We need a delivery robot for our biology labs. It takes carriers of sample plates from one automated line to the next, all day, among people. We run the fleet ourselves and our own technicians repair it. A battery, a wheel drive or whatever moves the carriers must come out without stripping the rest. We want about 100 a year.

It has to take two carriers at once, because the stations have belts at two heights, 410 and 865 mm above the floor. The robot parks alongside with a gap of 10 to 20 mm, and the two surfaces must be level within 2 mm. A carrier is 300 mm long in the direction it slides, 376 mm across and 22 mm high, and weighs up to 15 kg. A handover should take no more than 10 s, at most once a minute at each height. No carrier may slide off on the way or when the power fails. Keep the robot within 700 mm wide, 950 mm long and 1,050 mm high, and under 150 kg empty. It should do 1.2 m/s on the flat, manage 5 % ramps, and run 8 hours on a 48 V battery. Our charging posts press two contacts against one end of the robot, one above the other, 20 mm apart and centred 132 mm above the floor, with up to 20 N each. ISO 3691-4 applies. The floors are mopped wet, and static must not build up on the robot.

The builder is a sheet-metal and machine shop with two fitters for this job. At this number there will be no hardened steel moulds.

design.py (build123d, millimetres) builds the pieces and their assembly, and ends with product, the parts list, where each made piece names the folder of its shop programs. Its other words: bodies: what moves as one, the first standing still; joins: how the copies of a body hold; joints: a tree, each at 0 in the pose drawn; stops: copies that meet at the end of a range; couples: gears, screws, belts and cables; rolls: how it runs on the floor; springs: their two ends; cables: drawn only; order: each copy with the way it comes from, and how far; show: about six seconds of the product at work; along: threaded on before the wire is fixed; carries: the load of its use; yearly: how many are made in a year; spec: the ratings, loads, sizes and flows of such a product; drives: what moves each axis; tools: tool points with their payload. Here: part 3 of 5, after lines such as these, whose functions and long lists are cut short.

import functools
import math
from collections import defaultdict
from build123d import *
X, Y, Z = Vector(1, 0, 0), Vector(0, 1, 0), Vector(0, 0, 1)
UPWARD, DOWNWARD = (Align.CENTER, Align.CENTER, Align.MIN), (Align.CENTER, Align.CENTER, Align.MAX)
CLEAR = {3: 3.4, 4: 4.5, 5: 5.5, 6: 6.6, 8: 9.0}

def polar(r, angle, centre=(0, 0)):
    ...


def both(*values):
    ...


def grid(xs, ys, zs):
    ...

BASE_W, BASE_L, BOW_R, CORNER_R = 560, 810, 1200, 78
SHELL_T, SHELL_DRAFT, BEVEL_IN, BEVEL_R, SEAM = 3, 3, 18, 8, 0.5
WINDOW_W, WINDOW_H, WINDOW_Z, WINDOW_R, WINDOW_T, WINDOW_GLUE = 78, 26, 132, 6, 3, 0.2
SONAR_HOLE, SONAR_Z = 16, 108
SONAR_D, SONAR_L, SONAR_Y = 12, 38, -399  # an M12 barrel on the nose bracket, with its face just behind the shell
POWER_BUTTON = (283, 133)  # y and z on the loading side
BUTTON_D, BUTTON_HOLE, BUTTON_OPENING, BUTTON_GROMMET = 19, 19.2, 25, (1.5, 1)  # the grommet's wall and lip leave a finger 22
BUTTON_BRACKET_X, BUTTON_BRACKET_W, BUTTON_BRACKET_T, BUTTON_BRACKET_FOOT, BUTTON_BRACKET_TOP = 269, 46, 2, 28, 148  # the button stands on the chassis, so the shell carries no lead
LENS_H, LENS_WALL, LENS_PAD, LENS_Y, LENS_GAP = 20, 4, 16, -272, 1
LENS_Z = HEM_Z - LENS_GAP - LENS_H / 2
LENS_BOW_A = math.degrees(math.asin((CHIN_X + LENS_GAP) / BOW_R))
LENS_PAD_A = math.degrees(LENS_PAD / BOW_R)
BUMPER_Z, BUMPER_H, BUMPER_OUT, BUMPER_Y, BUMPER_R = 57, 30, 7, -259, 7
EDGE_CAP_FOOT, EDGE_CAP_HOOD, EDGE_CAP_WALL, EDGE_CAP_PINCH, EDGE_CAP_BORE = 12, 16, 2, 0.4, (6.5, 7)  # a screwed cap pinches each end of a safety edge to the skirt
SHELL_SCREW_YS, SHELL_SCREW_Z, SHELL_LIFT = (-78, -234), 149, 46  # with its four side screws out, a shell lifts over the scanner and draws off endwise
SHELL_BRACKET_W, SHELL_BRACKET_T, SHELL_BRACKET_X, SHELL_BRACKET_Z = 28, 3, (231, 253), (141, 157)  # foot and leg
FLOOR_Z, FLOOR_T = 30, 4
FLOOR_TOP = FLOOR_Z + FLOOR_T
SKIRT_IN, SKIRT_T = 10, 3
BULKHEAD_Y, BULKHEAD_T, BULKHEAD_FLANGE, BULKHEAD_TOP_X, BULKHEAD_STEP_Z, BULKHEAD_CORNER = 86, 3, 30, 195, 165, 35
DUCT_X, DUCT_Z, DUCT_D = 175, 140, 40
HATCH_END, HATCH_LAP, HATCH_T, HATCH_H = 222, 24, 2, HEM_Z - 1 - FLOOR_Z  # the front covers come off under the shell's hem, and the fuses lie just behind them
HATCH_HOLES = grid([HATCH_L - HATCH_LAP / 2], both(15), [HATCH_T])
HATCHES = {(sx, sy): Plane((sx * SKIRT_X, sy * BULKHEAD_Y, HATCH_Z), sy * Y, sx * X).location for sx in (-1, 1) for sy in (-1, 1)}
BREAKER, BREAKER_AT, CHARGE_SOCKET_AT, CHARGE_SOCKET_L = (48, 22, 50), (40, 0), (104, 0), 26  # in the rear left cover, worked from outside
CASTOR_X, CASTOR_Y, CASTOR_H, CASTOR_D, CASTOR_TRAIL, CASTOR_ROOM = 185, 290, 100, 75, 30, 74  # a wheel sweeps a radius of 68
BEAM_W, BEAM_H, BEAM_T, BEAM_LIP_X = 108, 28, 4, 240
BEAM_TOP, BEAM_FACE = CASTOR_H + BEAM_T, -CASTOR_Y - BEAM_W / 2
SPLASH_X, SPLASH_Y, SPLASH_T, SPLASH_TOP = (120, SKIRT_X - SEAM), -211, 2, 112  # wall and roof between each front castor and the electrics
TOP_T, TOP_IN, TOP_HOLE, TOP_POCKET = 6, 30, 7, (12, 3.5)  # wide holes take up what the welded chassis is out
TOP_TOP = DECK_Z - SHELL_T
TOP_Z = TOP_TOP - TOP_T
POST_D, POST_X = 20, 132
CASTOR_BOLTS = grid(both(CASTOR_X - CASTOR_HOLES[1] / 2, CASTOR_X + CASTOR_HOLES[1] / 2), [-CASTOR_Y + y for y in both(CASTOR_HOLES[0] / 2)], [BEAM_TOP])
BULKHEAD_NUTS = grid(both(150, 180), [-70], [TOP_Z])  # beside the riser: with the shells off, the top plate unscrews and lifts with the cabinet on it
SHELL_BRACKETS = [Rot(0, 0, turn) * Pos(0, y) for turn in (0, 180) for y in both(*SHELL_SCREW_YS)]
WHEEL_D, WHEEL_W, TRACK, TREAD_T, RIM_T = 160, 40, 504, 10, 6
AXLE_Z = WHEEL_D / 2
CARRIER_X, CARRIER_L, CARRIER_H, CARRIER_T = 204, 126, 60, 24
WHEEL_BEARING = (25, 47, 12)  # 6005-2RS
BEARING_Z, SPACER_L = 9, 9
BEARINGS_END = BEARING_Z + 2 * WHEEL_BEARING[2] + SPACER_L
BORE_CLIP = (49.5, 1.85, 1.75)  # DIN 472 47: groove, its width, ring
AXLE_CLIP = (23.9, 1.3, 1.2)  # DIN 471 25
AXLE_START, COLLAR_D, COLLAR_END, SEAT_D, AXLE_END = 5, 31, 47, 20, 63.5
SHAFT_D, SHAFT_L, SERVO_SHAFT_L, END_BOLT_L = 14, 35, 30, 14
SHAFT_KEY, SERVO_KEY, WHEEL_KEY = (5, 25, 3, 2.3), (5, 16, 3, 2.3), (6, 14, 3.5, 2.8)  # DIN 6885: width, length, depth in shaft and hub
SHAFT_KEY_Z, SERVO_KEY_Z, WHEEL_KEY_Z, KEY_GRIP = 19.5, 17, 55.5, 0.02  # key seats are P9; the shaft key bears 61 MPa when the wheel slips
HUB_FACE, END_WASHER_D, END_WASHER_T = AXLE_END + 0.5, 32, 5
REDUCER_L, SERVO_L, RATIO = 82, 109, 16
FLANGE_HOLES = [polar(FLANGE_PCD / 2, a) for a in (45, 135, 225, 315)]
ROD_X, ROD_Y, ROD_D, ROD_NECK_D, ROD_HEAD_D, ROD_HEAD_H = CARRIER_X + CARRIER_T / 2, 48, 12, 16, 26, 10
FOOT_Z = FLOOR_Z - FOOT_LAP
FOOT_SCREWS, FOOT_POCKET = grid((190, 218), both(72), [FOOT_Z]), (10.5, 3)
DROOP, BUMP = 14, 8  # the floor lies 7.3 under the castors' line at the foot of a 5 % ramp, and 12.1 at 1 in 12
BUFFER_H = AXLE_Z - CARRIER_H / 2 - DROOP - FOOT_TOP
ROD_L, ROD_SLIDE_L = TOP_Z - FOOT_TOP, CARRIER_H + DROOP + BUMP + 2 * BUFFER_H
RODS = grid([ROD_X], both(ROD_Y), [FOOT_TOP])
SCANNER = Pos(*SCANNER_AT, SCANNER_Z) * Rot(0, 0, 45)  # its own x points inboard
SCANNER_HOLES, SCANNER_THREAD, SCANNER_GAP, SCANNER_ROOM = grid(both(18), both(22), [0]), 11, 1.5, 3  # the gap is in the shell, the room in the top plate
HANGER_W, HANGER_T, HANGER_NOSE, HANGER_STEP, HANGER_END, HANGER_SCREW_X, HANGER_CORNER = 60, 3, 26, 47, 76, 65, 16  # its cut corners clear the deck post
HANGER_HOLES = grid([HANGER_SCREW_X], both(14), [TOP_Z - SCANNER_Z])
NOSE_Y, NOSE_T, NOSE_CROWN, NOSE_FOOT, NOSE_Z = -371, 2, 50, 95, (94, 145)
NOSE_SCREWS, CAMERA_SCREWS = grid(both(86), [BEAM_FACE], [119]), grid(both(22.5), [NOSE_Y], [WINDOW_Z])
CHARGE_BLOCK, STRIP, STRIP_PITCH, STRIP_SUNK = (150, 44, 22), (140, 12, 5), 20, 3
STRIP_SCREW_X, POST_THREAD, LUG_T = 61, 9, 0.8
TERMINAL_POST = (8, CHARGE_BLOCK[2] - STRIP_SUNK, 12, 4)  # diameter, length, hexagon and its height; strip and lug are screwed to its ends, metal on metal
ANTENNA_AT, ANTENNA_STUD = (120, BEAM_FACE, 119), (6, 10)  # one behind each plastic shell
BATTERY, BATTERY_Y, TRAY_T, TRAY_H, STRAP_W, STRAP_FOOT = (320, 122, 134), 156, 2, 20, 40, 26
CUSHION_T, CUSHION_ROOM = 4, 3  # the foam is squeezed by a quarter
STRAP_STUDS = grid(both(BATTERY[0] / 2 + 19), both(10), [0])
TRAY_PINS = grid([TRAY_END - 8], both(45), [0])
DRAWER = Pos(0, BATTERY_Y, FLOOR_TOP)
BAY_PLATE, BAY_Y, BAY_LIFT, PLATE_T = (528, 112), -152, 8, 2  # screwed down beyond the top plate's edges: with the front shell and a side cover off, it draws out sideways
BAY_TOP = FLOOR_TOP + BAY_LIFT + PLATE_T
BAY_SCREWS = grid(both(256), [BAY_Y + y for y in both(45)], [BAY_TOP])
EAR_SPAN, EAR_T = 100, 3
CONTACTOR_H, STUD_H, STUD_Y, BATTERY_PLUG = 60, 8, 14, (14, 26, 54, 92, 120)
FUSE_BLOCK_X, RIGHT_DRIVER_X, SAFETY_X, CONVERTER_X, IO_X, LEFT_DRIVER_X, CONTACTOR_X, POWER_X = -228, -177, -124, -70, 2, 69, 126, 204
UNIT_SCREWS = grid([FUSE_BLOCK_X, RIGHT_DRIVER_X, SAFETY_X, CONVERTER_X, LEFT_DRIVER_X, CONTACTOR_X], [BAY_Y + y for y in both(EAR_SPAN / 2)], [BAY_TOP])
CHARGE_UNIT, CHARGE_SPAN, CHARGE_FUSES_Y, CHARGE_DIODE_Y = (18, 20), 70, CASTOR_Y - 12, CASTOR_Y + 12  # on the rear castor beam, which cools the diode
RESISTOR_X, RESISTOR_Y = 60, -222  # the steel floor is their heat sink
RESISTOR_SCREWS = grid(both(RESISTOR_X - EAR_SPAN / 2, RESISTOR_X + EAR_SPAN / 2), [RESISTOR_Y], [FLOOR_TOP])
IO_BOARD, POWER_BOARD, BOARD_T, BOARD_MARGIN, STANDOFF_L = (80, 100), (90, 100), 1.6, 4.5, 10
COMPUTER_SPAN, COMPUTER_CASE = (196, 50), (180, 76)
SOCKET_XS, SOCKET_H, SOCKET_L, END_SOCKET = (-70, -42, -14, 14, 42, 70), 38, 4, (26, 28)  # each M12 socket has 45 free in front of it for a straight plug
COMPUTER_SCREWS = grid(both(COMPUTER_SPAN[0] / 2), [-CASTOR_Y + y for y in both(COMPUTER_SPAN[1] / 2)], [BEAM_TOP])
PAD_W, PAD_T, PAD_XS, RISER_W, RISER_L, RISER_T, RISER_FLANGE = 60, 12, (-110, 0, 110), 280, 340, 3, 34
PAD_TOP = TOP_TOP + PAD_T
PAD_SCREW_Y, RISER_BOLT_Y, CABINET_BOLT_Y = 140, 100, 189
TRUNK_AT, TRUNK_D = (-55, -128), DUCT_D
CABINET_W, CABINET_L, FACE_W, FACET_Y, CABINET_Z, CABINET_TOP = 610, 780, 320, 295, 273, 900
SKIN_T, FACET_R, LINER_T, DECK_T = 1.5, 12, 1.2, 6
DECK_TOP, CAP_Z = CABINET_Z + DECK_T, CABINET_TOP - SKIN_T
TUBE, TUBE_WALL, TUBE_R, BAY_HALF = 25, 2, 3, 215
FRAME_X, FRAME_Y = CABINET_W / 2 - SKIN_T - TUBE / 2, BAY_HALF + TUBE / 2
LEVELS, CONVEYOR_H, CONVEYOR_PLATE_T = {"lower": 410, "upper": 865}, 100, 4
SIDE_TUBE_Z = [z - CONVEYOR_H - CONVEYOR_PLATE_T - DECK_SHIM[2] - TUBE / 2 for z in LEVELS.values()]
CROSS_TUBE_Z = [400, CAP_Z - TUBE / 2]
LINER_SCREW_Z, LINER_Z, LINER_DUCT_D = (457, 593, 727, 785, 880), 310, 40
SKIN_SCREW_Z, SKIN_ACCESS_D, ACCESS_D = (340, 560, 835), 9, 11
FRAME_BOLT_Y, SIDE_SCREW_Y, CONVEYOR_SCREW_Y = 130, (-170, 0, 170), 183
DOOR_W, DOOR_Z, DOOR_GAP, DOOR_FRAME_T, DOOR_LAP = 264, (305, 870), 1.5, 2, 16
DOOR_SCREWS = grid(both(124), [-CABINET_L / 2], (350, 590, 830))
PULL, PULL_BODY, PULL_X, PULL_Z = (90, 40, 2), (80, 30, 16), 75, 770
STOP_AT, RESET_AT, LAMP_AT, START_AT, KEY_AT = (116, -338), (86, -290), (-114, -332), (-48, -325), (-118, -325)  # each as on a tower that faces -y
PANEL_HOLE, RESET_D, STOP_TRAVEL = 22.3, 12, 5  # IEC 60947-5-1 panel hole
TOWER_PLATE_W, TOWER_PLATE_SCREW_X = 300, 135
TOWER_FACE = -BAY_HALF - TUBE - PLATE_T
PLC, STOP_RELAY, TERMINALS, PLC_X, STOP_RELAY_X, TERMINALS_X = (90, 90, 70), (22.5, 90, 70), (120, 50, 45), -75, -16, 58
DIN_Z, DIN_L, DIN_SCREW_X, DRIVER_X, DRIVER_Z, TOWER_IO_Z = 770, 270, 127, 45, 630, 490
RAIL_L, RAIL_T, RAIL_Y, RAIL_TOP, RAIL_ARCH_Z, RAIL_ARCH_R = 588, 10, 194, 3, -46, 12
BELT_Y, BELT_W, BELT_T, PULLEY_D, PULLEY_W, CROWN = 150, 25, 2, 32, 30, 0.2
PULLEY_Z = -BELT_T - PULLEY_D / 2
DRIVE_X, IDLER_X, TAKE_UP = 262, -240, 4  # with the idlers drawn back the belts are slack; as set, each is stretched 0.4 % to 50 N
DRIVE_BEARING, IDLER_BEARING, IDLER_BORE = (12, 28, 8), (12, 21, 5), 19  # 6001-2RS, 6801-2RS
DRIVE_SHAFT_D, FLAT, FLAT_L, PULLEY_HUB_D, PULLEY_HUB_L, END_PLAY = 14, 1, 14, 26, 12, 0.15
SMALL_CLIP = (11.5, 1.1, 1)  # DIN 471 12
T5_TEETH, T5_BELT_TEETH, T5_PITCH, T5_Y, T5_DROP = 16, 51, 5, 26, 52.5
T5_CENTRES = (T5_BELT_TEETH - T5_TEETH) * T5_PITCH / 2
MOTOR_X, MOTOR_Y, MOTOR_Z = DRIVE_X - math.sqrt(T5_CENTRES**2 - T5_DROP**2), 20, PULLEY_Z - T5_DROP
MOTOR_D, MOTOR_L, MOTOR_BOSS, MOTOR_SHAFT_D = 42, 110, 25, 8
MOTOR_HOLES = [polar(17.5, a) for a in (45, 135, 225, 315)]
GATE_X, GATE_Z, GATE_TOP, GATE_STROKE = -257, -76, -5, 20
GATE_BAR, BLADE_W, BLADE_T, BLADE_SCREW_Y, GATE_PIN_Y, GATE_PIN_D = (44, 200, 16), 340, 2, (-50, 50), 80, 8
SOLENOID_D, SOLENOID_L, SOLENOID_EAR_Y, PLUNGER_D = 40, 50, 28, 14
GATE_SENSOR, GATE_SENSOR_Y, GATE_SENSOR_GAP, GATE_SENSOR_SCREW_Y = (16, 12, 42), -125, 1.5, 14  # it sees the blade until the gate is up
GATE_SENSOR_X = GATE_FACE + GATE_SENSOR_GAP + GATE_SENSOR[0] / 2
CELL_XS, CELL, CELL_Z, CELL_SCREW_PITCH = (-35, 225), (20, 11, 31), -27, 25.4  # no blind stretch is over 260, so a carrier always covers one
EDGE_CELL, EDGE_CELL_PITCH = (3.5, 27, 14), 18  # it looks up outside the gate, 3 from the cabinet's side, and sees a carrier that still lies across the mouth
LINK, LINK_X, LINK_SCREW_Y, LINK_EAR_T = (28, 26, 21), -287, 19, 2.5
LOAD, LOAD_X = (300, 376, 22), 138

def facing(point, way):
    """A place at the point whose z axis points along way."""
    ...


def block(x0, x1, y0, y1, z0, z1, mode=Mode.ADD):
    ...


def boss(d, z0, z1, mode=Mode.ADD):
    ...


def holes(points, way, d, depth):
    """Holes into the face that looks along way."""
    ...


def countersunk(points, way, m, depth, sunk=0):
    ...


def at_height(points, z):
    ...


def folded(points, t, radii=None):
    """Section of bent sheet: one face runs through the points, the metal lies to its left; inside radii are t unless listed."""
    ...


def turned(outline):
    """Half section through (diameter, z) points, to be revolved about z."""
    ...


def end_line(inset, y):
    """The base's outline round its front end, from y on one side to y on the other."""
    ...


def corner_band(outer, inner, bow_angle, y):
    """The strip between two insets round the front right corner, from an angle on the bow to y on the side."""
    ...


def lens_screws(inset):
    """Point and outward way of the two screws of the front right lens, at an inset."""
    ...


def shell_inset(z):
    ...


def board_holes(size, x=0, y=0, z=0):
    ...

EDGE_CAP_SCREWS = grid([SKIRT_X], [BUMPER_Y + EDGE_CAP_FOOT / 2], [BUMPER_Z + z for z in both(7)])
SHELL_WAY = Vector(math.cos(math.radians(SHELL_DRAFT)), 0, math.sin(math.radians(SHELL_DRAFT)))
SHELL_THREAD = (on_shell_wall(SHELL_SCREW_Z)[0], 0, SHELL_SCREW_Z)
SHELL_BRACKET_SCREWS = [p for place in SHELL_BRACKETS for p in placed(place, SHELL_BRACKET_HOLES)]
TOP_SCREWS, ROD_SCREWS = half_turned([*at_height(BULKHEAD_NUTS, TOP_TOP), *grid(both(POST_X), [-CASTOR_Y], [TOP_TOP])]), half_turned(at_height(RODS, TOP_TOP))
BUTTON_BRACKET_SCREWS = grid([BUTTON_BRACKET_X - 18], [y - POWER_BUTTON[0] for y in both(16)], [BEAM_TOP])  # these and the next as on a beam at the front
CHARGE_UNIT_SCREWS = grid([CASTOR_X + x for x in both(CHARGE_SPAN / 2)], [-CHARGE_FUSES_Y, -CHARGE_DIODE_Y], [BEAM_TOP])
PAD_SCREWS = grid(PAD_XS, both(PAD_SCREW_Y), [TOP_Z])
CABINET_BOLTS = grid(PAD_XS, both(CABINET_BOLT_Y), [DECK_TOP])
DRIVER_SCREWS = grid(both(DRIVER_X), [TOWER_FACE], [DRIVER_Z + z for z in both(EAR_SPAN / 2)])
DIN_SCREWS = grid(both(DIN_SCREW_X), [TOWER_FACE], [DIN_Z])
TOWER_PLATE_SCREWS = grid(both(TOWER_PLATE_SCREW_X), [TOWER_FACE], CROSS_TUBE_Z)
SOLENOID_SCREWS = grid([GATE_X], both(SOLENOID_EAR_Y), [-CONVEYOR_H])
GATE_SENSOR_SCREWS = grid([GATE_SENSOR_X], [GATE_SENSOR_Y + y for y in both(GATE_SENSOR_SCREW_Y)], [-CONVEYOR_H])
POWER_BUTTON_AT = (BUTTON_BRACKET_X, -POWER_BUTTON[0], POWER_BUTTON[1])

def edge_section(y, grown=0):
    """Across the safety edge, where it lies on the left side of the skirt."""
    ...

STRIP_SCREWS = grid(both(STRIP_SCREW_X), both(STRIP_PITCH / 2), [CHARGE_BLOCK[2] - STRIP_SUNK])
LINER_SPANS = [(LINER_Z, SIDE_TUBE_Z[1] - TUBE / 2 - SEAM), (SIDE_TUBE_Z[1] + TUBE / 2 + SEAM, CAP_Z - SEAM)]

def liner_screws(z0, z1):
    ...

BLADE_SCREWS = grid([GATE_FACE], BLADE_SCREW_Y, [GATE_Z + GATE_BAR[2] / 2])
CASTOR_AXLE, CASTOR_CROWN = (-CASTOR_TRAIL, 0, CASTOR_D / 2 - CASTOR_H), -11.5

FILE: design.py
def make_sonar():
    with BuildPart() as sonar:
        boss(SONAR_D, -SONAR_L, 0)
        boss(SONAR_D - 3, -0.5, 0, Mode.SUBTRACT)
    return sonar.part

BUTTON_BEZEL, BUTTON_L = 22, 26


def make_power_button():
    """Its barbs catch behind the bracket."""
    d, grip = BUTTON_D, BUTTON_BRACKET_T
    with BuildPart() as button:
        revolve(turned([(0, 2), (BUTTON_BEZEL - 2, 2), (BUTTON_BEZEL, 0), (d, 0), (d, -grip), (d + 1, -grip), (d, -grip - 3), (d, -BUTTON_L), (0, -BUTTON_L)]))
        boss(BUTTON_D - 3, 1.5, 2, Mode.SUBTRACT)
    return button.part


def make_breaker():
    w, h, depth = BREAKER
    with BuildPart() as breaker:
        with BuildSketch():
            RectangleRounded(w + 6, h + 4, 2)
        extrude(amount=2)
        Box(w, h, depth, align=DOWNWARD)
        with BuildSketch(Plane.XZ):
            Polygon((-w / 2 - 0.7, -HATCH_T), (-w / 2, -9), (w / 2, -9), (w / 2 + 0.7, -HATCH_T), align=None)  # barbs
            Polygon((-15, 2), (15, 2), (15, 4.5), (0, 2.5), (-15, 2.5), align=None)  # rocker
        extrude(amount=h / 3, both=True)
    return breaker.part


def make_charging_socket():
    with BuildPart() as socket:
        revolve(turned([(0, -CHARGE_SOCKET_L), (20, -CHARGE_SOCKET_L), (20, -14), (22, -14), (22, 0), (28, 0), (28, 2), (26, 3), (17, 3), (17, -2), (0, -2)]))
        holes([(*polar(4.5, a), -2) for a in (30, 150, 270)], Z, 2.5, 10)
    return socket.part


def make_antenna():
    stud, length = ANTENNA_STUD
    with BuildPart() as antenna:
        boss(stud, -length, 0)
        boss(11, 0, 24)
        with Locations(facing((0, 0, 17), Y)):
            Cylinder(4.5, 45, align=UPWARD)
        fillet(antenna.edges().group_by(Axis.Y)[-1], 3)
    return antenna.part


def make_safety_edge():
    section, path = edge_section(BUMPER_Y), end_line(SKIRT_IN, BUMPER_Y)
    with BuildPart() as edge:
        sweep(section, path)
    return edge.part


def make_light_strip():
    with BuildPart() as strip:
        extrude(Pos(0, 0, LENS_Z - 5) * corner_band(SKIRT_IN - 2, SKIRT_IN, LENS_BOW_A + 1.2 * LENS_PAD_A, LENS_Y - LENS_PAD - 2), 10, dir=Z)
    return strip.part


def make_battery():
    with BuildPart() as battery:
        Box(*BATTERY, align=UPWARD)
        fillet(battery.edges(), 3)
        block(-BATTERY[0] / 2 - BATTERY_PLUG[0], BATTERY[0] / 2 + BATTERY_PLUG[0], *BATTERY_PLUG[1:])  # keyed plugs: charge and on-off at one end, load and CAN at the other
    return battery.part


def make_module(width, height, fins=0, span=EAR_SPAN):
    """A cased driver, converter or switchgear on a foot with two ears, with a terminal row on top."""
    length = span - 16
    with BuildPart() as module:
        Box(width, span + 12, EAR_T, align=UPWARD)
        Box(width, length, height - 8, align=UPWARD)
        Box(width - 8, length - 8, height, align=UPWARD)
        for k in range(fins):
            block(-width / 2, 4 - width / 2, -length / 2, length / 2, 8 + 8 * k, 12 + 8 * k, Mode.SUBTRACT)
        holes(grid([0], both(span / 2), [EAR_T]), Z, CLEAR[4], EAR_T)
    return module.part


def make_contactor():
    with BuildPart() as contactor:
        Box(20, EAR_SPAN + 12, EAR_T, align=UPWARD)
        boss(54, 0, CONTACTOR_H)
        with Locations(*grid([0], both(STUD_Y), [CONTACTOR_H])):
            Cylinder(4, STUD_H, align=UPWARD)
        holes(grid([0], both(EAR_SPAN / 2), [EAR_T]), Z, CLEAR[4], EAR_T)
    return contactor.part


def flanged_case(height, fins):
    with BuildPart() as case:
        Box(COMPUTER_SPAN[0] + 14, COMPUTER_CASE[1], EAR_T, align=UPWARD)
        Box(*COMPUTER_CASE, height, align=UPWARD)
        with Locations((0, 0, height)):
            with GridLocations(0, 60 / fins, 1, fins):
                Box(COMPUTER_SPAN[0], 4, 8, mode=Mode.SUBTRACT)
        with GridLocations(*COMPUTER_SPAN, 2, 2):
            Hole(CLEAR[4] / 2)
    return case.part


def end_sockets(ys, d):
    with Locations(*grid(both(COMPUTER_CASE[0] / 2), ys, END_SOCKET[1:])):
        Cylinder(d / 2, 2 * SOCKET_L, rotation=(0, 90, 0))


def make_computer():
    with BuildPart() as computer:
        add(flanged_case(45, 7))
        with Locations(*grid(SOCKET_XS, [COMPUTER_CASE[1] / 2], [SOCKET_H])):  # locking M12 sockets
            Cylinder(5, 2 * SOCKET_L, rotation=(90, 0, 0))
        end_sockets([-END_SOCKET[0]], 10)
    return computer.part


def make_router():
    with BuildPart() as router:
        add(flanged_case(38, 2))
        end_sockets(both(END_SOCKET[0]), 10)  # M12
        end_sockets([0], 6)  # SMA
    return router.part


def make_din_rail():
    half = [(12.5, 0), (12.5, 6.5), (17.5, 6.5)]  # EN 60715 top hat, 35 x 7.5
    with BuildPart() as rail:
        extrude(Plane.YZ * folded([*[(-y, z) for y, z in half[::-1]], *half], 1, [0.5] * 4), DIN_L / 2, both=True)
        holes(grid(both(DIN_SCREW_X), [0], [0]), -Z, CLEAR[4], 1)
    return rail.part


def make_rail_unit(width, height, depth):
    with BuildPart() as unit:
        block(-width / 2, width / 2, -height / 2, height / 2, 4.5, depth - 14)
        block(-width / 2, width / 2, -height / 4, height / 4, 4.5, depth)
        block(-width, width, -17.5, 17.5, 6.5, 7.5, Mode.SUBTRACT)  # its foot clips on the rail's lips
        block(-width, width, -16.9, 16.9, 0, 7, Mode.SUBTRACT)
    return unit.part


def make_pull():
    w, h, depth = PULL_BODY
    with BuildPart() as pull:
        with BuildSketch():
            RectangleRounded(*PULL[:2], 2)
        extrude(amount=PULL[2])
        Box(w, h, depth, align=DOWNWARD)
        with BuildSketch(Plane.YZ):  # barbs
            Polygon((-h / 2 - 0.7, -SKIN_T), (-h / 2, -7), (h / 2, -7), (h / 2 + 0.7, -SKIN_T), align=None)
        extrude(amount=w / 4, both=True)
        block(1.5 - w / 2, w / 2 - 1.5, 1.5 - h / 2, h / 2 - 1.5, 1.5 - depth, PULL[2], Mode.SUBTRACT)
    return pull.part


def make_stop_body():
    with BuildPart() as body:
        revolve(turned([(0, -13), (22, -13), (22, 0), (29.5, 0), (29.5, 9), (28, 10), (18.2, 10), (18.2, 8 - STOP_TRAVEL), (0, 8 - STOP_TRAVEL)]))
    return body.part


def make_stop_head():
    with BuildPart() as head:
        boss(30, 11 + STOP_TRAVEL, 36)
        fillet(head.edges().group_by(Axis.Z)[-1], 6)
        boss(18, 8, 20)
    return head.part


def make_stop_contacts():
    with BuildPart() as contacts:
        block(-15, 15, -15, 15, -19, -13)
        with Locations(*grid(both(5), [0], [-19])):
            Box(9.7, 38, 28, align=DOWNWARD)
    return contacts.part


def make_push_button(d, head, rise):
    with BuildPart() as button:
        revolve(turned([(0, -26), (d - 2, -26), (d - 2, -14), (d, -14), (d, 0), (head, 0), (head, rise / 2 - 0.5), (head - 3, rise / 2), (d - 4, rise / 2), (d - 4, rise), (0, rise)]))
    return button.part


PANEL_BUTTON = (22, 26, 11)  # thread, bezel, height


def make_key_switch():
    """Its key is out."""
    rise = PANEL_BUTTON[2]
    with BuildPart() as switch:
        add(make_push_button(*PANEL_BUTTON))
        boss(12, rise - 0.5, rise, Mode.SUBTRACT)
        block(-1, 1, -4, 4, -10, rise, Mode.SUBTRACT)  # keyway
    return switch.part


def make_lamp_base():
    with BuildPart() as base:
        revolve(turned([(0, -30), (20, -30), (20, -14), (22, -14), (22, 0), (48, 0), (48, 9), (0, 9)]))
    return base.part


def make_lamp_dome():
    with BuildPart() as dome:
        boss(46, 9, 35)
        fillet(dome.edges().group_by(Axis.Z)[-1], 14)
    return dome.part


def make_gear_motor():
    with BuildPart() as motor:
        revolve(turned([(MOTOR_SHAFT_D + 0.1, 2.5), (MOTOR_BOSS, 2.5), (MOTOR_BOSS, 0), (MOTOR_D, 0), (MOTOR_D, -44), (MOTOR_D - 2, -44), (MOTOR_D - 2, -48), (MOTOR_D, -48), (MOTOR_D, 2 - MOTOR_L),
                        (MOTOR_D - 4, -MOTOR_L), (0, -MOTOR_L), (0, -12), (MOTOR_SHAFT_D + 0.1, -12)]))
        holes(at_height(MOTOR_HOLES, 0), Z, 3, 8)
    return motor.part


def make_gear_motor_shaft():
    with BuildPart() as shaft:
        boss(MOTOR_SHAFT_D, -11.9, 25)
        block(MOTOR_SHAFT_D / 2 - FLAT, MOTOR_SHAFT_D, -MOTOR_SHAFT_D, MOTOR_SHAFT_D, 5, 25, Mode.SUBTRACT)
    return shaft.part


T5_R, T5_HUB_D, T5_HUB_L, T5_FACE, T5_W = T5_TEETH * T5_PITCH / (2 * math.pi), 24, 7, 12, 10


def make_timing_pulley(bore):
    with BuildPart() as pulley:
        with BuildSketch(Plane.XY.offset(T5_HUB_L + 1)):
            Circle(T5_R - 0.5)
            with PolarLocations(T5_R - 0.5, T5_TEETH):
                Polygon((0.3, -1.7), (0.3, 1.7), (-1.6, 0.95), (-1.6, -0.95), align=None, mode=Mode.SUBTRACT)
        extrude(amount=T5_FACE)
        boss(T5_HUB_D, 0, T5_HUB_L)
        for z in (T5_HUB_L, T5_HUB_L + 1 + T5_FACE):
            boss(28, z, z + 1)
        boss(bore, 0, 30, Mode.SUBTRACT)
        holes([(T5_HUB_D / 2, 0, T5_HUB_L / 2)], X, 4, T5_HUB_D / 2)
    return pulley.part


def t5_point(s, h):
    """The point s along the belt from the top of the first pulley, and h outside the pitch line."""
    half = T5_CENTRES + math.pi * T5_R
    back, s = divmod(s, half)
    x, y = (s, T5_R + h) if s < T5_CENTRES else polar(T5_R + h, 90 - math.degrees((s - T5_CENTRES) / T5_R), (T5_CENTRES, 0))
    return (T5_CENTRES - x, -y) if back % 2 else (x, y)


def make_timing_belt():
    tooth = [(-1.3, -0.5), (-0.85, -1.7), (0.85, -1.7), (1.3, -0.5)]
    with BuildPart() as belt:
        with BuildSketch():
            with Locations((T5_CENTRES / 2, 0)):
                SlotCenterToCenter(T5_CENTRES, 2 * T5_R + 1)
            Polygon(*[t5_point((k + 0.5) * T5_PITCH + u, h) for k in range(T5_BELT_TEETH) for u, h in tooth][::-1], align=None, mode=Mode.SUBTRACT)
        extrude(amount=T5_W / 2, both=True)
    return belt.part


def make_flat_belt():
    with BuildPart() as belt:
        with BuildSketch(Plane.XZ):
            with Locations(((DRIVE_X + IDLER_X) / 2, PULLEY_Z)):
                SlotCenterToCenter(DRIVE_X - IDLER_X, PULLEY_D + 2 * BELT_T)
                SlotCenterToCenter(DRIVE_X - IDLER_X, PULLEY_D, mode=Mode.SUBTRACT)
        extrude(amount=BELT_W / 2, both=True)
    return belt.part


SOLENOID_TOP, PLUNGER_L = GATE_Z + CONVEYOR_H, 40


def make_solenoid():
    with BuildPart() as solenoid:
        boss(SOLENOID_D, SOLENOID_TOP - SOLENOID_L, SOLENOID_TOP)
        Box(SOLENOID_D, 2 * SOLENOID_EAR_Y + 12, 2, align=UPWARD)
        boss(PLUNGER_D + 0.1, SOLENOID_TOP - PLUNGER_L, SOLENOID_TOP, Mode.SUBTRACT)
        holes(grid([0], both(SOLENOID_EAR_Y), [2]), Z, CLEAR[4], 2)
    return solenoid.part


def make_plunger():
    with BuildPart() as plunger:
        boss(PLUNGER_D, SOLENOID_TOP - PLUNGER_L, SOLENOID_TOP)
        holes([(0, 0, SOLENOID_TOP)], Z, 4, 12)
    return plunger.part


def make_photocell():
    with BuildPart() as cell:
        Box(*CELL)
        holes(grid(both(4.5), [-1], [CELL[2] / 2]), Z, 6, 0.5)
        holes(grid([0], [CELL[1] / 2], both(CELL_SCREW_PITCH / 2)), Y, 3.2, CELL[1])
    return cell.part


def make_edge_photocell():
    t, _, height = EDGE_CELL
    with BuildPart() as cell:
        Box(*EDGE_CELL)
        holes(grid([0], both(2.5), [height / 2]), Z, 2.5, 0.5)
        countersunk(grid([-t / 2], both(EDGE_CELL_PITCH / 2), [0]), -X, 3, t)
    return cell.part


def make_gate_sensor():
    with BuildPart() as sensor:
        Box(*GATE_SENSOR, align=UPWARD)
        Box(12, 2 * GATE_SENSOR_SCREW_Y + 9, LINK_EAR_T, align=UPWARD)
        holes([(-GATE_SENSOR[0] / 2, 0, GATE_SENSOR[2] - 6)], -X, 9, 0.2)
        holes(grid([0], both(GATE_SENSOR_SCREW_Y), [0]), -Z, CLEAR[3], LINK_EAR_T)
    return sensor.part


def make_optical_link():
    with BuildPart() as link:
        Box(*LINK, align=UPWARD)
        Box(12, 2 * LINK_SCREW_Y + 9, LINK_EAR_T, align=UPWARD)
        holes(grid([-LINK[0] / 2], both(6), [LINK[2] / 2]), -X, 7, 0.5)
        holes(grid([0], both(LINK_SCREW_Y), [0]), -Z, CLEAR[3], LINK_EAR_T)
    return link.part


def make_sample_carrier():
    with BuildPart() as carrier:
        with BuildSketch():
            RectangleRounded(*LOAD[:2], 12)
        extrude(amount=LOAD[2])
        with BuildSketch(Plane.XY.offset(LOAD[2])):
            with GridLocations(LOAD[0] / 2 - 5, LOAD[1] / 2 - 30, 2, 2):
                RectangleRounded(128.4, 86.1, 2)  # nests for ANSI/SLAS microplates, 127.76 x 85.48
        extrude(amount=-10, mode=Mode.SUBTRACT)
    return carrier.part


# ---------------------------------------------------------------- where each copy goes, in the order of assembly

# Every screw that has no lock nut has a locking patch, except where threadlocker is listed as glue.

HERE = Location()
ENDS = {"front": HERE, "rear": Rot(0, 0, 180)}
SIDES = {"left": HERE, "right": Rot(0, 0, 180)}  # left is +x
PLACES, BODIES = defaultdict(list), {"frame": []}
JOINS, JOINTS, STOPS, COUPLES, SPRINGS, DRIVES, WHEELS = [], [], [], [], [], [], []


def way_of(at, way):
    return [round(v, 6) for v in (at * Pos(way)).position - at.position]


def point_of(at, point):
    return [round(v, 4) for v in (at * Pos(*point)).position]


def fit(piece, places, body="frame"):
    """Adds copies of a piece to a body, and gives their names."""
    names = [f"{piece}-{len(PLACES[piece]) + k + 1}" for k in range(len(places))]
    PLACES[piece] += places
    BODIES.setdefault(body, []).extend(names)
    return names


def put(copies, way=None, travel=60, at=HERE):
    return {"put": copies} if way is None else {"put": copies, "from": way_of(at, way), "travel": travel}


def screws(piece, points, way, at=HERE, body="frame", out=0, travel=45):
    """The step that drives screws or nuts at the points, out from the face that looks along way."""
    return put(fit(piece, [at * facing(Vector(p) + way * out, way) for p in points], body), way, travel, at)


def group(name, steps, way, travel, at=HERE):
    return [{"group": name, "steps": steps}, put([f"@{name}"], way, travel, at)]


def join(copies, host, how):
    JOINS.extend([copy, host, how] for copy in copies)
    return copies


def joint(name, kind, on, at, point, axis, **more):
    JOINTS.append({"name": name, "type": kind, "on": on, "moves": name, "at": point_of(at, point), "axis": way_of(at, axis), **more})


def bearing(kind, place, inner_body, outer_body, shaft, housing):
    """Each ring is pressed on its shaft or into its housing; where that is None, it is a sliding fit."""
    rings = fit(f"{kind} inner ring", [place], inner_body) + fit(f"{kind} outer ring", [place], outer_body)
    JOINS.extend([ring, host, "press"] for ring, host in zip(rings, (shaft, housing)) if host)
    return rings


def nuts_in(host, piece, points, way, at=HERE, out=0):
    """The step that sets clinch or rivet nuts into a sheet or tube."""
    step = screws(piece, points, way, at, out=out, travel=15)
    join(step["put"], host, "crimp" if piece.startswith("Rivet") else "press")
    return step


def grommets_in(host, piece, points, way, at=HERE):
    return put(join(fit(piece, [at * facing(p, way) for p in points]), host, "snap"), way, 20, at)


def chassis():
    floor, = fit("Floor", [HERE])
    steps, later = [put([floor]), put(join(fit("Standoff M4x12", [Pos(*p) for p in at_height(BAY_SCREWS, FLOOR_Z)]), floor, "press"), -Z, 20)], []
    for end, at in ENDS.items():
        bulkhead, = join(fit("Bulkhead", [at]), floor, "weld")  # MIG stitch welds throughout
        skirt, = join(fit("Skirt", [at]), floor, "weld")
        beam, = join(fit("Castor beam", [at]), skirt, "weld")
        bench = [put([bulkhead]), nuts_in(bulkhead, "Clinch nut M6", BULKHEAD_NUTS, -Z, at, BULKHEAD_T)]
        steps += [*group(f"{end} bulkhead", bench, Z, 160), put([skirt], Z, 200), put([beam], Z, 120)]
        if end == "front":
            steps.append(put(join(fit("Splash wall", [Pos(x, 0) for x in both(sum(SPLASH_X) / 2)]), floor, "weld"), Z, 120))
        later.append(grommets_in(bulkhead, "Duct grommet", grid(both(DUCT_X), [-BULKHEAD_Y], [DUCT_Z]), Y, at))
        for x in both(CASTOR_X):
            place = Pos(*point_of(at, (x, -CASTOR_Y, CASTOR_H))) * Rot(0, 0, -90)  # trailing
            name = f"{end} {'left' if place.position.X > 0 else 'right'} castor"
            castor = fit("Castor plate", [place]) + fit("Castor fork", [place], name) + fit("Castor wheel", [place], f"{name} wheel")
            joint(name, "hinge", "frame", place, (0, 0, 0), Z)
            joint(f"{name} wheel", "hinge", name, place, CASTOR_AXLE, Y)
            WHEELS.append([f"{name} wheel", castor[2]])
            later.append(put(castor, -Z, 120))
        posts = grid(both(POST_X), [-CASTOR_Y], [BEAM_TOP])
        later += [screws("Button screw M8x20", CASTOR_BOLTS, -Z, at, out=BEAM_T + 2.5, travel=130), screws("Lock nut M8", CASTOR_BOLTS, Z, at),
                  put(fit("Deck post", [at * Pos(*p) for p in posts]), Z, 90), screws("Button screw M6x16", posts, -Z, at, out=BEAM_T)]
    return steps + later


def drive_module(side):
    turn = SIDES[side]
    at = turn * Plane((CARRIER_X, 0, AXLE_Z), Y, X).location
    sprung, wheel, rotor = f"{side} suspension", f"{side} wheel", f"{side} motor"
    carrier, = fit("Wheel carrier", [at], sprung)
    axle, = fit("Wheel axle", [at], wheel)
    steps = [put([carrier])]
    for s in (-1, 1):
        bushes = [at * facing(p, -s * Y) for p in grid(both(ROD_Y), [s * CARRIER_H / 2], [CARRIER_T / 2])]
        steps.append(put(join(fit("Guide bush", bushes, sprung), carrier, "press"), s * Y, 30, at))
    spacers = at * Pos(0, 0, BEARING_Z + WHEEL_BEARING[2])
    steps += [put(bearing("Wheel bearing", at * Pos(0, 0, BEARINGS_END - WHEEL_BEARING[2]), wheel, sprung, axle, None), -Z, 60, at),
              put(fit("Outer spacer", [spacers], sprung), -Z, 60, at), put(fit("Inner spacer", [spacers], wheel), -Z, 60, at),
              put(bearing("Wheel bearing", at * Pos(0, 0, BEARING_Z), wheel, sprung, axle, None), -Z, 60, at),
              put(join(fit("Bore circlip", [at * Pos(0, 0, BEARING_Z - BORE_CLIP[2])], sprung), carrier, "snap"), -Z, 30, at), put([axle], Z, 70, at),
              put(join(fit("Axle circlip", [at * Pos(0, 0, BEARING_Z - AXLE_CLIP[2])], wheel), axle, "snap"), -Z, 30, at)]
    housing, output, coupling = fit("Reducer housing", [at], sprung) + fit("Reducer output", [at], wheel) + fit("Reducer input", [at], rotor)
    servo = fit("Servo motor", [at * Pos(0, 0, -REDUCER_L)], sprung) + fit("Servo shaft", [at * Pos(0, 0, -REDUCER_L)], rotor)
    key = lambda piece, sizes, shaft, z, body: put(join(fit(piece, [at * Plane((SHAFT_D / 2 - sizes[2], 0, z), Z, X).location], body), shaft, "press"), X, 40, at)
    steps += group(f"{side} gear motor", [put([housing, output, coupling]), key("Shaft key", SHAFT_KEY, output, SHAFT_KEY_Z, wheel),
                                         *group(f"{side} servo", [put(servo), key("Servo key", SERVO_KEY, servo[1], SERVO_KEY_Z - REDUCER_L, rotor)], -Z, 50, at),
                                         screws("Cap screw M5x16", at_height(FLANGE_HOLES, -REDUCER_L - 7), -Z, at, sprung)], -Z, 50, at)
    hub, tread = fit("Wheel hub", [at], wheel) + fit("Wheel tread", [at], wheel)
    end_screw = screws("Sunk screw M8x20", [(0, 0, HUB_FACE + END_WASHER_T)], Z, at, wheel)
    join(end_screw["put"], axle, "glue")  # threadlocker
    steps += [screws("Cap screw M5x35", at_height(FLANGE_HOLES, CARRIER_T), Z, at, sprung),
              put(join(fit("Wheel key", [at * Plane((SEAT_D / 2 - WHEEL_KEY[2], 0, WHEEL_KEY_Z), Z, X).location], wheel), axle, "press"), X, 30, at),
              *group(f"{side} drive wheel", [put([hub]), put(join([tread], hub, "overmould"), Z, 50, at)], Z, 50, at),
              screws("End washer", [(0, 0, HUB_FACE)], Z, at, wheel), end_screw]
    rods, lower = fit("Guide rod", [turn * Pos(*p) for p in RODS]), fit("Buffer ring", [turn * Pos(*p) for p in RODS])
    upper = fit("Buffer ring", [turn * Pos(*p) * Pos(0, 0, ROD_SLIDE_L - BUFFER_H) for p in RODS])
    seats = at_height(RODS, AXLE_Z + CARRIER_H / 2)
    springs = fit("Wheel spring", [turn * Pos(*p) for p in seats])
    steps = [put(fit("Module foot", [turn])), put(lower, Z, 20), *group(f"{side} wheel drive", steps, Z, 120), put(springs, Z, 80)]
    for rod, ring, spring, seat in zip(rods, upper, springs, seats):
        steps += group(f"{rod} with its buffer", [put([rod]), put(join([ring], rod, "press"), -Z, 110)], Z, 160)
        SPRINGS.append({"copy": spring, "from": [sprung, point_of(turn, seat)], "to": ["frame", point_of(turn, (*seat[:2], TOP_Z - ROD_HEAD_H))]})
    joint(sprung, "slide", "frame", turn, (ROD_X, 0, AXLE_Z), Z, range=[-DROOP, BUMP], holds_by="load")  # the floor bears the wheel; below 0 it follows a dip
    axis = X if side == "left" else -X
    joint(wheel, "hinge", sprung, turn, (TRACK / 2, 0, AXLE_Z), axis)
    joint(rotor, "hinge", sprung, turn, (CARRIER_X - REDUCER_L, 0, AXLE_Z), axis)
    STOPS.extend({"joint": sprung, "at": v, "between": [carrier, ring]} for v, ring in ((-DROOP, lower[0]), (BUMP, upper[0])))
    COUPLES.append({"follows": rotor, "drive": wheel, "ratio": RATIO, "between": [coupling, output], "unit": True})
    DRIVES.append({"joint": wheel, "by": servo, "rated": 9.6, "peak": 28, "speed": 1000, "brake": True})  # 0.64 N m x 16 x 0.94; 1.4 m/s
    WHEELS.append([wheel, tread])
    steps.append(screws("Flanged screw M6x12", at_height(RODS, FOOT_Z), -Z, turn, out=-TOP_POCKET[1]))
    return [{"group": f"{side} drive module", "steps": steps}, {"put": [f"@{side} drive module"], "path": [[0, 0, -1], way_of(turn, X * BASE_W / 2)]},
            screws("Button screw M5x10", FOOT_SCREWS, -Z, turn, out=-FOOT_POCKET[1]), screws("Flanged screw M6x12", at_height(RODS, TOP_TOP), Z, turn, out=-TOP_POCKET[1])]


def board_on(piece, place, size, plate):
    """A board on four clinched standoffs; place lies on the plate's face."""
    rise = STANDOFF_L - PLATE_T
    return [put(join(fit("Standoff M3x10", [place * Pos(*p) for p in board_holes(size, z=-PLATE_T)]), plate, "press"), -Z, 20, place),
            put(fit(piece, [place * Pos(0, 0, rise)]), Z, 40, place), screws("Button screw M3x6", board_holes(size, z=rise + BOARD_T), Z, place)]


def charging_contacts(nose):
    _, length, _, head = TERMINAL_POST
    strips = [nose * Pos(0, y, length) for y in both(STRIP_PITCH / 2)]
    lugs = grid([STRIP_SCREW_X], both(STRIP_PITCH / 2), [-head])
    return [put(fit("Charging block", [nose])), put(fit("Terminal post", [nose * Pos(*p) for p in at_height(STRIP_SCREWS, 0)]), -Z, 30, nose),
            put(fit("Charging strip", strips), Z, 20, nose), screws("Sunk screw M4x12", STRIP_SCREWS, Z, nose, out=STRIP[2]),
            put(fit("Ring terminal", [nose * Plane(p, X, -Z).location for p in lugs]), -Z, 20, nose), screws("Button screw M4x8", lugs, -Z, nose, out=LUG_T)]


def base_electrics():
    steps = [put(fit("Brake resistor", [Pos(x, RESISTOR_Y, FLOOR_TOP) * Rot(0, 0, 90) for x in both(RESISTOR_X)]), Z, 160), screws("Button screw M4x8", RESISTOR_SCREWS, Z, out=EAR_T),
             screws("Drawer screw", TRAY_PINS, Z, DRAWER)]
    plate, = fit("Base electrics plate", [HERE])
    bench = [put([plate]), nuts_in(plate, "Clinch nut M4", UNIT_SCREWS, -Z, out=PLATE_T),
             *board_on("IO board", Pos(IO_X, BAY_Y, BAY_TOP), IO_BOARD, plate), *board_on("Power board", Pos(POWER_X, BAY_Y, BAY_TOP), POWER_BOARD, plate)]
    for piece, xs in (("Servo driver", [RIGHT_DRIVER_X, LEFT_DRIVER_X]), ("Converter", [CONVERTER_X]), ("Safety controller", [SAFETY_X]), ("Fuse block", [FUSE_BLOCK_X]), ("Contactor", [CONTACTOR_X])):
        bench.append(put(fit(piece, [Pos(x, BAY_Y, BAY_TOP) for x in xs]), Z, 100))
    steps += [*group("base electrics", [*bench, screws("Button screw M4x8", UNIT_SCREWS, Z, out=EAR_T)], Z, 160), screws("Button screw M4x8", BAY_SCREWS, Z)]
    for (end, at), box in zip(ENDS.items(), ("Computer", "Router")):
        nose, seat = at * Plane((0, NOSE_Y, WINDOW_Z), X, -Y).location, [(0, NOSE_Y, SONAR_Z)]
        bench = [put(fit("Nose bracket", [at]))]
        if end == "front":
            bench += [screws("Sonar", [(0, SONAR_Y, SONAR_Z)], -Y), screws("Thin nut M12", seat, -Y), screws("Thin nut M12", seat, Y, out=NOSE_T), put(fit("Depth camera", [nose]), Z, 40, nose)]
        else:
            bench += group("charging contacts", charging_contacts(nose), Z, 40, nose)
        steps += [*group(f"{end} nose", [*bench, screws("Cap screw M3x8", CAMERA_SCREWS, Y, at, out=NOSE_T)], Z, 90), screws("Button screw M4x8", NOSE_SCREWS, -Y, at, out=NOSE_T),
                  put(fit("Antenna", [at * Plane(ANTENNA_AT, X, -Y).location]), -Y, 15, at), screws("Thin nut M6", [ANTENNA_AT], Y, at, out=BEAM_T, travel=15),
                  put(fit(box, [at * Pos(0, -CASTOR_Y, BEAM_TOP)]), Z, 90), screws("Button screw M4x8", COMPUTER_SCREWS, Z, at, out=EAR_T)]
    at = ENDS["rear"]
    steps += [put(fit(piece, [Pos(-CASTOR_X, y, BEAM_TOP) * Rot(0, 0, 90)]), Z, 90) for piece, y in (("Charge fuses", CHARGE_FUSES_Y), ("Dock diode", CHARGE_DIODE_Y))]
    bracket, = fit("Button bracket", [at])
    return steps + [screws("Button screw M4x6", CHARGE_UNIT_SCREWS, Z, at, out=EAR_T), put([bracket], Z, 90), screws("Button screw M4x6", BUTTON_BRACKET_SCREWS, Z, at, out=BUTTON_BRACKET_T),
                    put(join(fit("Power button", [at * facing(POWER_BUTTON_AT, X)]), bracket, "snap"), X, 40, at)]

def base_deck():
    plate, = fit("Top plate", [HERE])
    bench = [put([plate]), grommets_in(plate, "Deck grommet", [(*TRUNK_AT, TOP_TOP)], Z), put(fit("Pad", [Pos(x, 0, TOP_TOP) for x in PAD_XS]), Z, 30), screws("Sunk screw M6x16", PAD_SCREWS, -Z),
             put(fit("Shell bracket", SHELL_BRACKETS), -Z, 30), screws("Button screw M4x8", SHELL_BRACKET_SCREWS, -Z, out=SHELL_BRACKET_T)]
    for end, at in ENDS.items():
        bench += [*group(f"{end} scanner", [put(fit("Scanner hanger", [at * SCANNER])), put(fit("Laser scanner", [at * SCANNER]), Z, 50),
                                            screws("Button screw M4x12", SCANNER_HOLES, -Z, at * SCANNER, out=HANGER_T)], -Z, 90),
                  screws("Button screw M4x8", HANGER_HOLES, -Z, at * SCANNER, out=HANGER_T)]
    steps = [*group("top plate", bench, Z, 80), screws("Button screw M6x12", TOP_SCREWS, Z, out=-TOP_POCKET[1])]
    for k, (end, at) in enumerate(ENDS.items(), 1):
        corners = lambda z: (at, at * Pos(0, 0, 2 * z) * Rot(0, 180, 0))  # turned over, the same lens or cap fits the other corner
        for corner in corners(LENS_Z):
            steps += [put(join(fit("Light strip", [corner]), f"Skirt-{k}", "glue"), X - Y, 40, corner), put(fit("Corner lens", [corner]), X - Y, 40, corner),
                      *[screws("Black screw M3x16", [point], way, corner) for point, way in lens_screws(0)]]
        steps.append(put(join(fit("Safety edge", [at]), f"Skirt-{k}", "glue"), -Y, 180, at))
        for corner in corners(BUMPER_Z):
            steps += [put(fit("Edge cap", [corner]), X, 30, corner), screws("Black screw M3x16", EDGE_CAP_SCREWS, X, corner, out=SKIRT_IN + BUMPER_OUT + EDGE_CAP_WALL - EDGE_CAP_BORE[1])]
    return steps


def base_covers():
    """Battery, shells and side covers go on last, and so come off again with the cabinet in place."""
    tray, strap = fit("Battery tray", [DRAWER]) + fit("Battery strap", [DRAWER * Pos(0, 0, TRAY_T)])
    cushion = join(fit("Battery cushion", [DRAWER * Pos(0, 0, TRAY_T + BATTERY[2] + CUSHION_ROOM - CUSHION_T)]), strap, "glue")
    bench = [put([tray]), put(join(fit("Stud M4x10", [DRAWER * Pos(*p) for p in STRAP_STUDS]), tray, "press"), -Z, 20), put(fit("Battery", [DRAWER * Pos(0, 0, TRAY_T)]), Z, 40),
             *group("battery strap", [put([strap]), put(cushion, -Z, 150)], Z, 150), screws("Lock nut M4", STRAP_STUDS, Z, DRAWER, out=2 * TRAY_T)]
    steps = group("battery drawer", bench, -X, BASE_W)

    front, rear = fit("Front shell", [HERE]) + fit("Rear shell", [ENDS["rear"]])
    window = Plane((0, shell_inset(WINDOW_Z) + SHELL_T + SEAM - BASE_L / 2, WINDOW_Z), X, -Y).location
    benches = [[put([front]), put(join(fit("Camera window", [window]), front, "glue"), -Y, 20)],
               [put([rear]), grommets_in(rear, "Button grommet", [(BASE_W / 2 - shell_inset(POWER_BUTTON[1]), *POWER_BUTTON_AT[1:])], SHELL_WAY, ENDS["rear"])]]
    for (end, at), bench in zip(ENDS.items(), benches):
        steps += [{"group": f"{end} cover", "steps": bench}, {"put": [f"@{end} cover"], "path": [[0, 0, SHELL_LIFT], way_of(at, -Y * (BASE_L / 2 + 20))]}]
    steps += [screws("Flanged screw M4x8", [SHELL_THREAD], SHELL_WAY, place, out=SHELL_T) for place in SHELL_BRACKETS]

    at = HATCHES[1, 1]
    panel, = fit("Switch panel", [at])
    steps += group("switch panel", [put([panel]), put(join(fit("Breaker", [at * Pos(*BREAKER_AT, HATCH_T)]), panel, "snap"), Z, 60, at),
                                    put(fit("Charging socket", [at * Pos(*CHARGE_SOCKET_AT, HATCH_T)]), Z, 40, at), screws("Panel nut M22", [(*CHARGE_SOCKET_AT, 0)], -Z, at)], X, 70)
    steps += [put(fit("Side cover", [HATCHES[s, -1]]), s * X, 40) for s in (-1, 1)]
    return steps + [screws("Button screw M4x6", HATCH_HOLES, Z, place) for place in HATCHES.values()]


def cabinet_frame():
    riser, = fit("Riser", [HERE])
    walls = join(fit("Riser side", [at * Plane((RISER_W / 2 - 2 * RISER_T, 0, PAD_TOP + RISER_T), Y, X).location for at in SIDES.values()]), riser, "weld")
    floor, = fit("Cabinet floor", [HERE])
    steps = [*group("riser", [put([riser]), put(walls, Z, 90), grommets_in(riser, "Duct grommet", [(*TRUNK_AT, PAD_TOP + RISER_T)], Z)], Z, 60),
             screws("Cap screw M8x12", grid(PAD_XS, both(RISER_BOLT_Y), [PAD_TOP + RISER_T]), Z),
             put([floor], Z), put(join(fit("Cable entry", [Pos(*TRUNK_AT, DECK_TOP)]), floor, "snap"), Z, 20), screws("Cap screw M8x20", CABINET_BOLTS, Z), screws("Lock nut M8", CABINET_BOLTS, -Z, out=DECK_T + RISER_T)]
    stands = {(sx, sy): Pos(sx * FRAME_X, sy * FRAME_Y) * at for sx in (-1, 1) for sy, at in zip((-1, 1), ENDS.values())}
    posts = {corner: fit("Frame post", [place])[0] for corner, place in stands.items()}
    jig, nuts = [put(list(posts.values()))], [nuts_in(posts[corner], "Rivet nut M4", grid([0], [TUBE / 2], LINER_SCREW_Z), Y, place) for corner, place in stands.items()]
    for s, at in zip((-1, 1), ENDS.values()):
        sides, crosses = fit("Side tube", [at * Pos(-FRAME_X, 0, z) for z in SIDE_TUBE_Z]), fit("Cross tube", [at * Pos(0, -FRAME_Y, z) for z in CROSS_TUBE_Z])
        for t in (-1, 1):
            join(sides, posts[s, t], "weld")
            join(crosses, posts[t, s], "weld")
        jig += [put(sides, -X, 50, at), put(crosses, -Y, 50, at)]
        for tube, z in zip(sides, SIDE_TUBE_Z):
            nuts += [nuts_in(tube, "Rivet nut M5", grid([-FRAME_X], both(CONVEYOR_SCREW_Y), [z + TUBE / 2]), Z, at),
                     nuts_in(tube, "Rivet nut M4", grid([-FRAME_X - TUBE / 2], SIDE_SCREW_Y, [z]), -X, at)]
        if s < 0:  # only the front tower holds electrics
            nuts += [nuts_in(tube, "Rivet nut M4", grid(both(TOWER_PLATE_SCREW_X), [-FRAME_Y - TUBE / 2], [z]), -Y) for tube, z in zip(crosses, CROSS_TUBE_Z)]
    bolts = grid(both(FRAME_X), both(FRAME_BOLT_Y), [DECK_TOP])
    return steps + [*group("cabinet frame", jig, Z, 60), *nuts, screws("Cap screw M6x16", bolts, Z, out=TUBE_WALL), screws("Lock nut M6", bolts, -Z, out=DECK_T)]


def on_tower_plate(x, z):
    return Plane((x, TOWER_FACE, z), X, -Y).location


def tower_electrics():
    plate, = fit("Tower plate", [HERE])
    rail, = fit("DIN rail", [on_tower_plate(0, DIN_Z)])
    units = join([fit(piece, [on_tower_plate(x, DIN_Z)])[0] for piece, x in (("Logic controller", PLC_X), ("Stop relay", STOP_RELAY_X), ("Terminal row", TERMINALS_X))], rail, "snap")
    bench = [put([plate]), nuts_in(plate, "Clinch nut M4", DRIVER_SCREWS + DIN_SCREWS, Y, out=PLATE_T),
             *board_on("IO board", on_tower_plate(0, TOWER_IO_Z), IO_BOARD, plate), put([rail], -Y, 30), screws("Button screw M4x6", DIN_SCREWS, -Y, out=1),
             put(units, -Y, 30), put(fit("Conveyor driver", [on_tower_plate(x, DRIVER_Z) for x in both(DRIVER_X)]), -Y, 60),
             screws("Button screw M4x8", DRIVER_SCREWS, -Y, out=EAR_T)]
    return [*group("tower electrics", bench, -Y, 170), screws("Button screw M4x12", TOWER_PLATE_SCREWS, -Y)]


def tower(end):
    at = ENDS[end]
    skin, = fit("Tower skin", [at])
    on_cap = lambda xy: at * Pos(*xy, CABINET_TOP)
    panel_nut = lambda piece, xys: screws(piece, at_height(xys, CAP_Z), -Z, at)
    stop = fit("Stop button body", [on_cap(STOP_AT)]) + fit("Stop button head", [on_cap(STOP_AT)], f"{end} stop button")
    joint(f"{end} stop button", "slide", "frame", on_cap(STOP_AT), (0, 0, 0), -Z, range=[0, STOP_TRAVEL], holds_by=stop)
    STOPS.append({"joint": f"{end} stop button", "at": STOP_TRAVEL, "between": stop})
    frame, = join(fit("Door frame", [at]), skin, "weld")  # spot welds
    bench = [put([skin]), nuts_in(skin, "Clinch nut M4", grid(both(FRAME_X), [-BAY_HALF - TUBE], SKIN_SCREW_Z), -Y, at, SKIN_T),
             *group(f"{end} door frame", [put([frame]), nuts_in(frame, "Clinch nut M4", DOOR_SCREWS, Y, at, SKIN_T + DOOR_FRAME_T)], Y, 160, at),
             put(join(fit(f"{end.title()} cap", [at]), skin, "weld"), Z, 30),  # TIG, ground flush
             put(stop, Z, 40), panel_nut("Stop button nut", [STOP_AT]), put(fit("Stop button contacts", [on_cap(STOP_AT)]), -Z, 40),
             put(fit("Reset button", [on_cap(RESET_AT)]), Z, 50), panel_nut("Panel nut M12", [RESET_AT])]
    if end == "front":
        bench += [put(fit("Lamp base", [on_cap(LAMP_AT)]) + fit("Lamp dome", [on_cap(LAMP_AT)]), Z, 50), panel_nut("Panel nut M22", [LAMP_AT])]
    else:
        bench += [put(fit("Push button", [on_cap(START_AT)]) + fit("Key switch", [on_cap(KEY_AT)]), Z, 50), panel_nut("Panel nut M22", [START_AT, KEY_AT])]
    steps = [*group(f"{end} tower", bench, -Y, 200, at), screws("Button screw M4x8", grid(both(FRAME_X), [TUBE_WALL - BAY_HALF - TUBE], SKIN_SCREW_Z), Y, at)]
    for (level, z), way, travel, (z0, z1) in zip(LEVELS.items(), (X, Z), (640, 160), LINER_SPANS):
        liner, = fit(f"{level.title()} liner", [at])
        steps += [{"put": [liner], "path": [way_of(at, Y * 10), way_of(at, way * travel)]}, screws("Button screw M4x12", liner_screws(z0, z1), Y, at),
                  grommets_in(liner, "Liner grommet", [(MOTOR_X, LINER_T - BAY_HALF, z + MOTOR_Z)], Y, at)]
    return steps


def gate(level, at):
    name, plate = f"{level} gate", Pos(GATE_X, 0, -CONVEYOR_H)
    solenoid = fit("Gate solenoid", [at * plate]) + fit("Gate plunger", [at * plate], name)
    feet = grid([GATE_X], both(GATE_PIN_Y), [-CONVEYOR_H])
    springs, pins = fit("Gate spring", [at * Pos(*p) for p in feet]), fit("Shoulder screw", [at * Pos(*p) for p in feet])
    bar, = fit("Gate bar", [at], name)
    joint(name, "slide", "frame", at, (GATE_X, 0, GATE_Z), Z, range=[0, GATE_STROKE])
    STOPS.extend([{"joint": name, "at": 0, "between": [bar, solenoid[0]]}, {"joint": name, "at": GATE_STROKE, "between": [bar, pins[0]]}])
    SPRINGS.extend({"copy": s, "from": ["frame", point_of(at, p)], "to": [name, point_of(at, (*p[:2], GATE_Z))]} for s, p in zip(springs, feet))
    DRIVES.append({"joint": name, "by": solenoid, "rated": 10, "peak": 25, "speed": 100})  # at its 25 % duty, open and closed; it pulls the gate down, the springs raise it
    return [put(fit("Gate sensor", [at * Pos(GATE_SENSOR_X, GATE_SENSOR_Y, -CONVEYOR_H)]), Z, 40), screws("Button screw M3x6", GATE_SENSOR_SCREWS, Z, at, out=LINK_EAR_T),
            put(solenoid, Z, 40), screws("Button screw M4x8", SOLENOID_SCREWS, Z, at, out=2), put(springs, Z, 40),
            *group(name, [put([bar]), put(fit("Gate blade", [at], name), -X, 20), screws("Button screw M4x12", BLADE_SCREWS, -X, at, name, BLADE_T)], Z, 40),
            screws("Plunger screw", [(GATE_X, 0, GATE_Z)], Z, at, name), put(pins, Z, 80), screws("Lock nut M6", feet, -Z, at, out=CONVEYOR_PLATE_T)]


def idler(at, x, z, piece, names, ys, length):
    """A fixed axle with its pulleys or its roller, each on two bearings between circlips."""
    place = at * facing((x, 0, z), Y)
    axle, = fit("Idler axle", [place])
    steps, wheels = [put([axle])], []
    clip = lambda y, side: join(fit("Idler circlip", [place * Pos(0, 0, y if side > 0 else y - SMALL_CLIP[2])]), axle, "snap")
    for name, y in zip(names, ys):
        wheel, = fit(piece, [place * Pos(0, 0, y)], name)
        seats = [(s, place * Pos(0, 0, y + s * (length - IDLER_BEARING[2]) / 2 - IDLER_BEARING[2] / 2)) for s in (-1, 1)]
        bench = [put([wheel]), *[put(bearing("Idler bearing", seat, "frame", name, None, wheel), s * Y, 20) for s, seat in seats]]
        s, travel = 1 if y > 0 else -1, RAIL_Y - abs(y) + length
        steps += [put(clip(y - s * length / 2, -s), s * Y, travel), *group(name, bench, s * Y, travel), put(clip(y + s * length / 2, s), s * Y, travel)]
        joint(name, "hinge", "frame", at, (x, y, z), Y)
        wheels.append(wheel)
    return steps, wheels
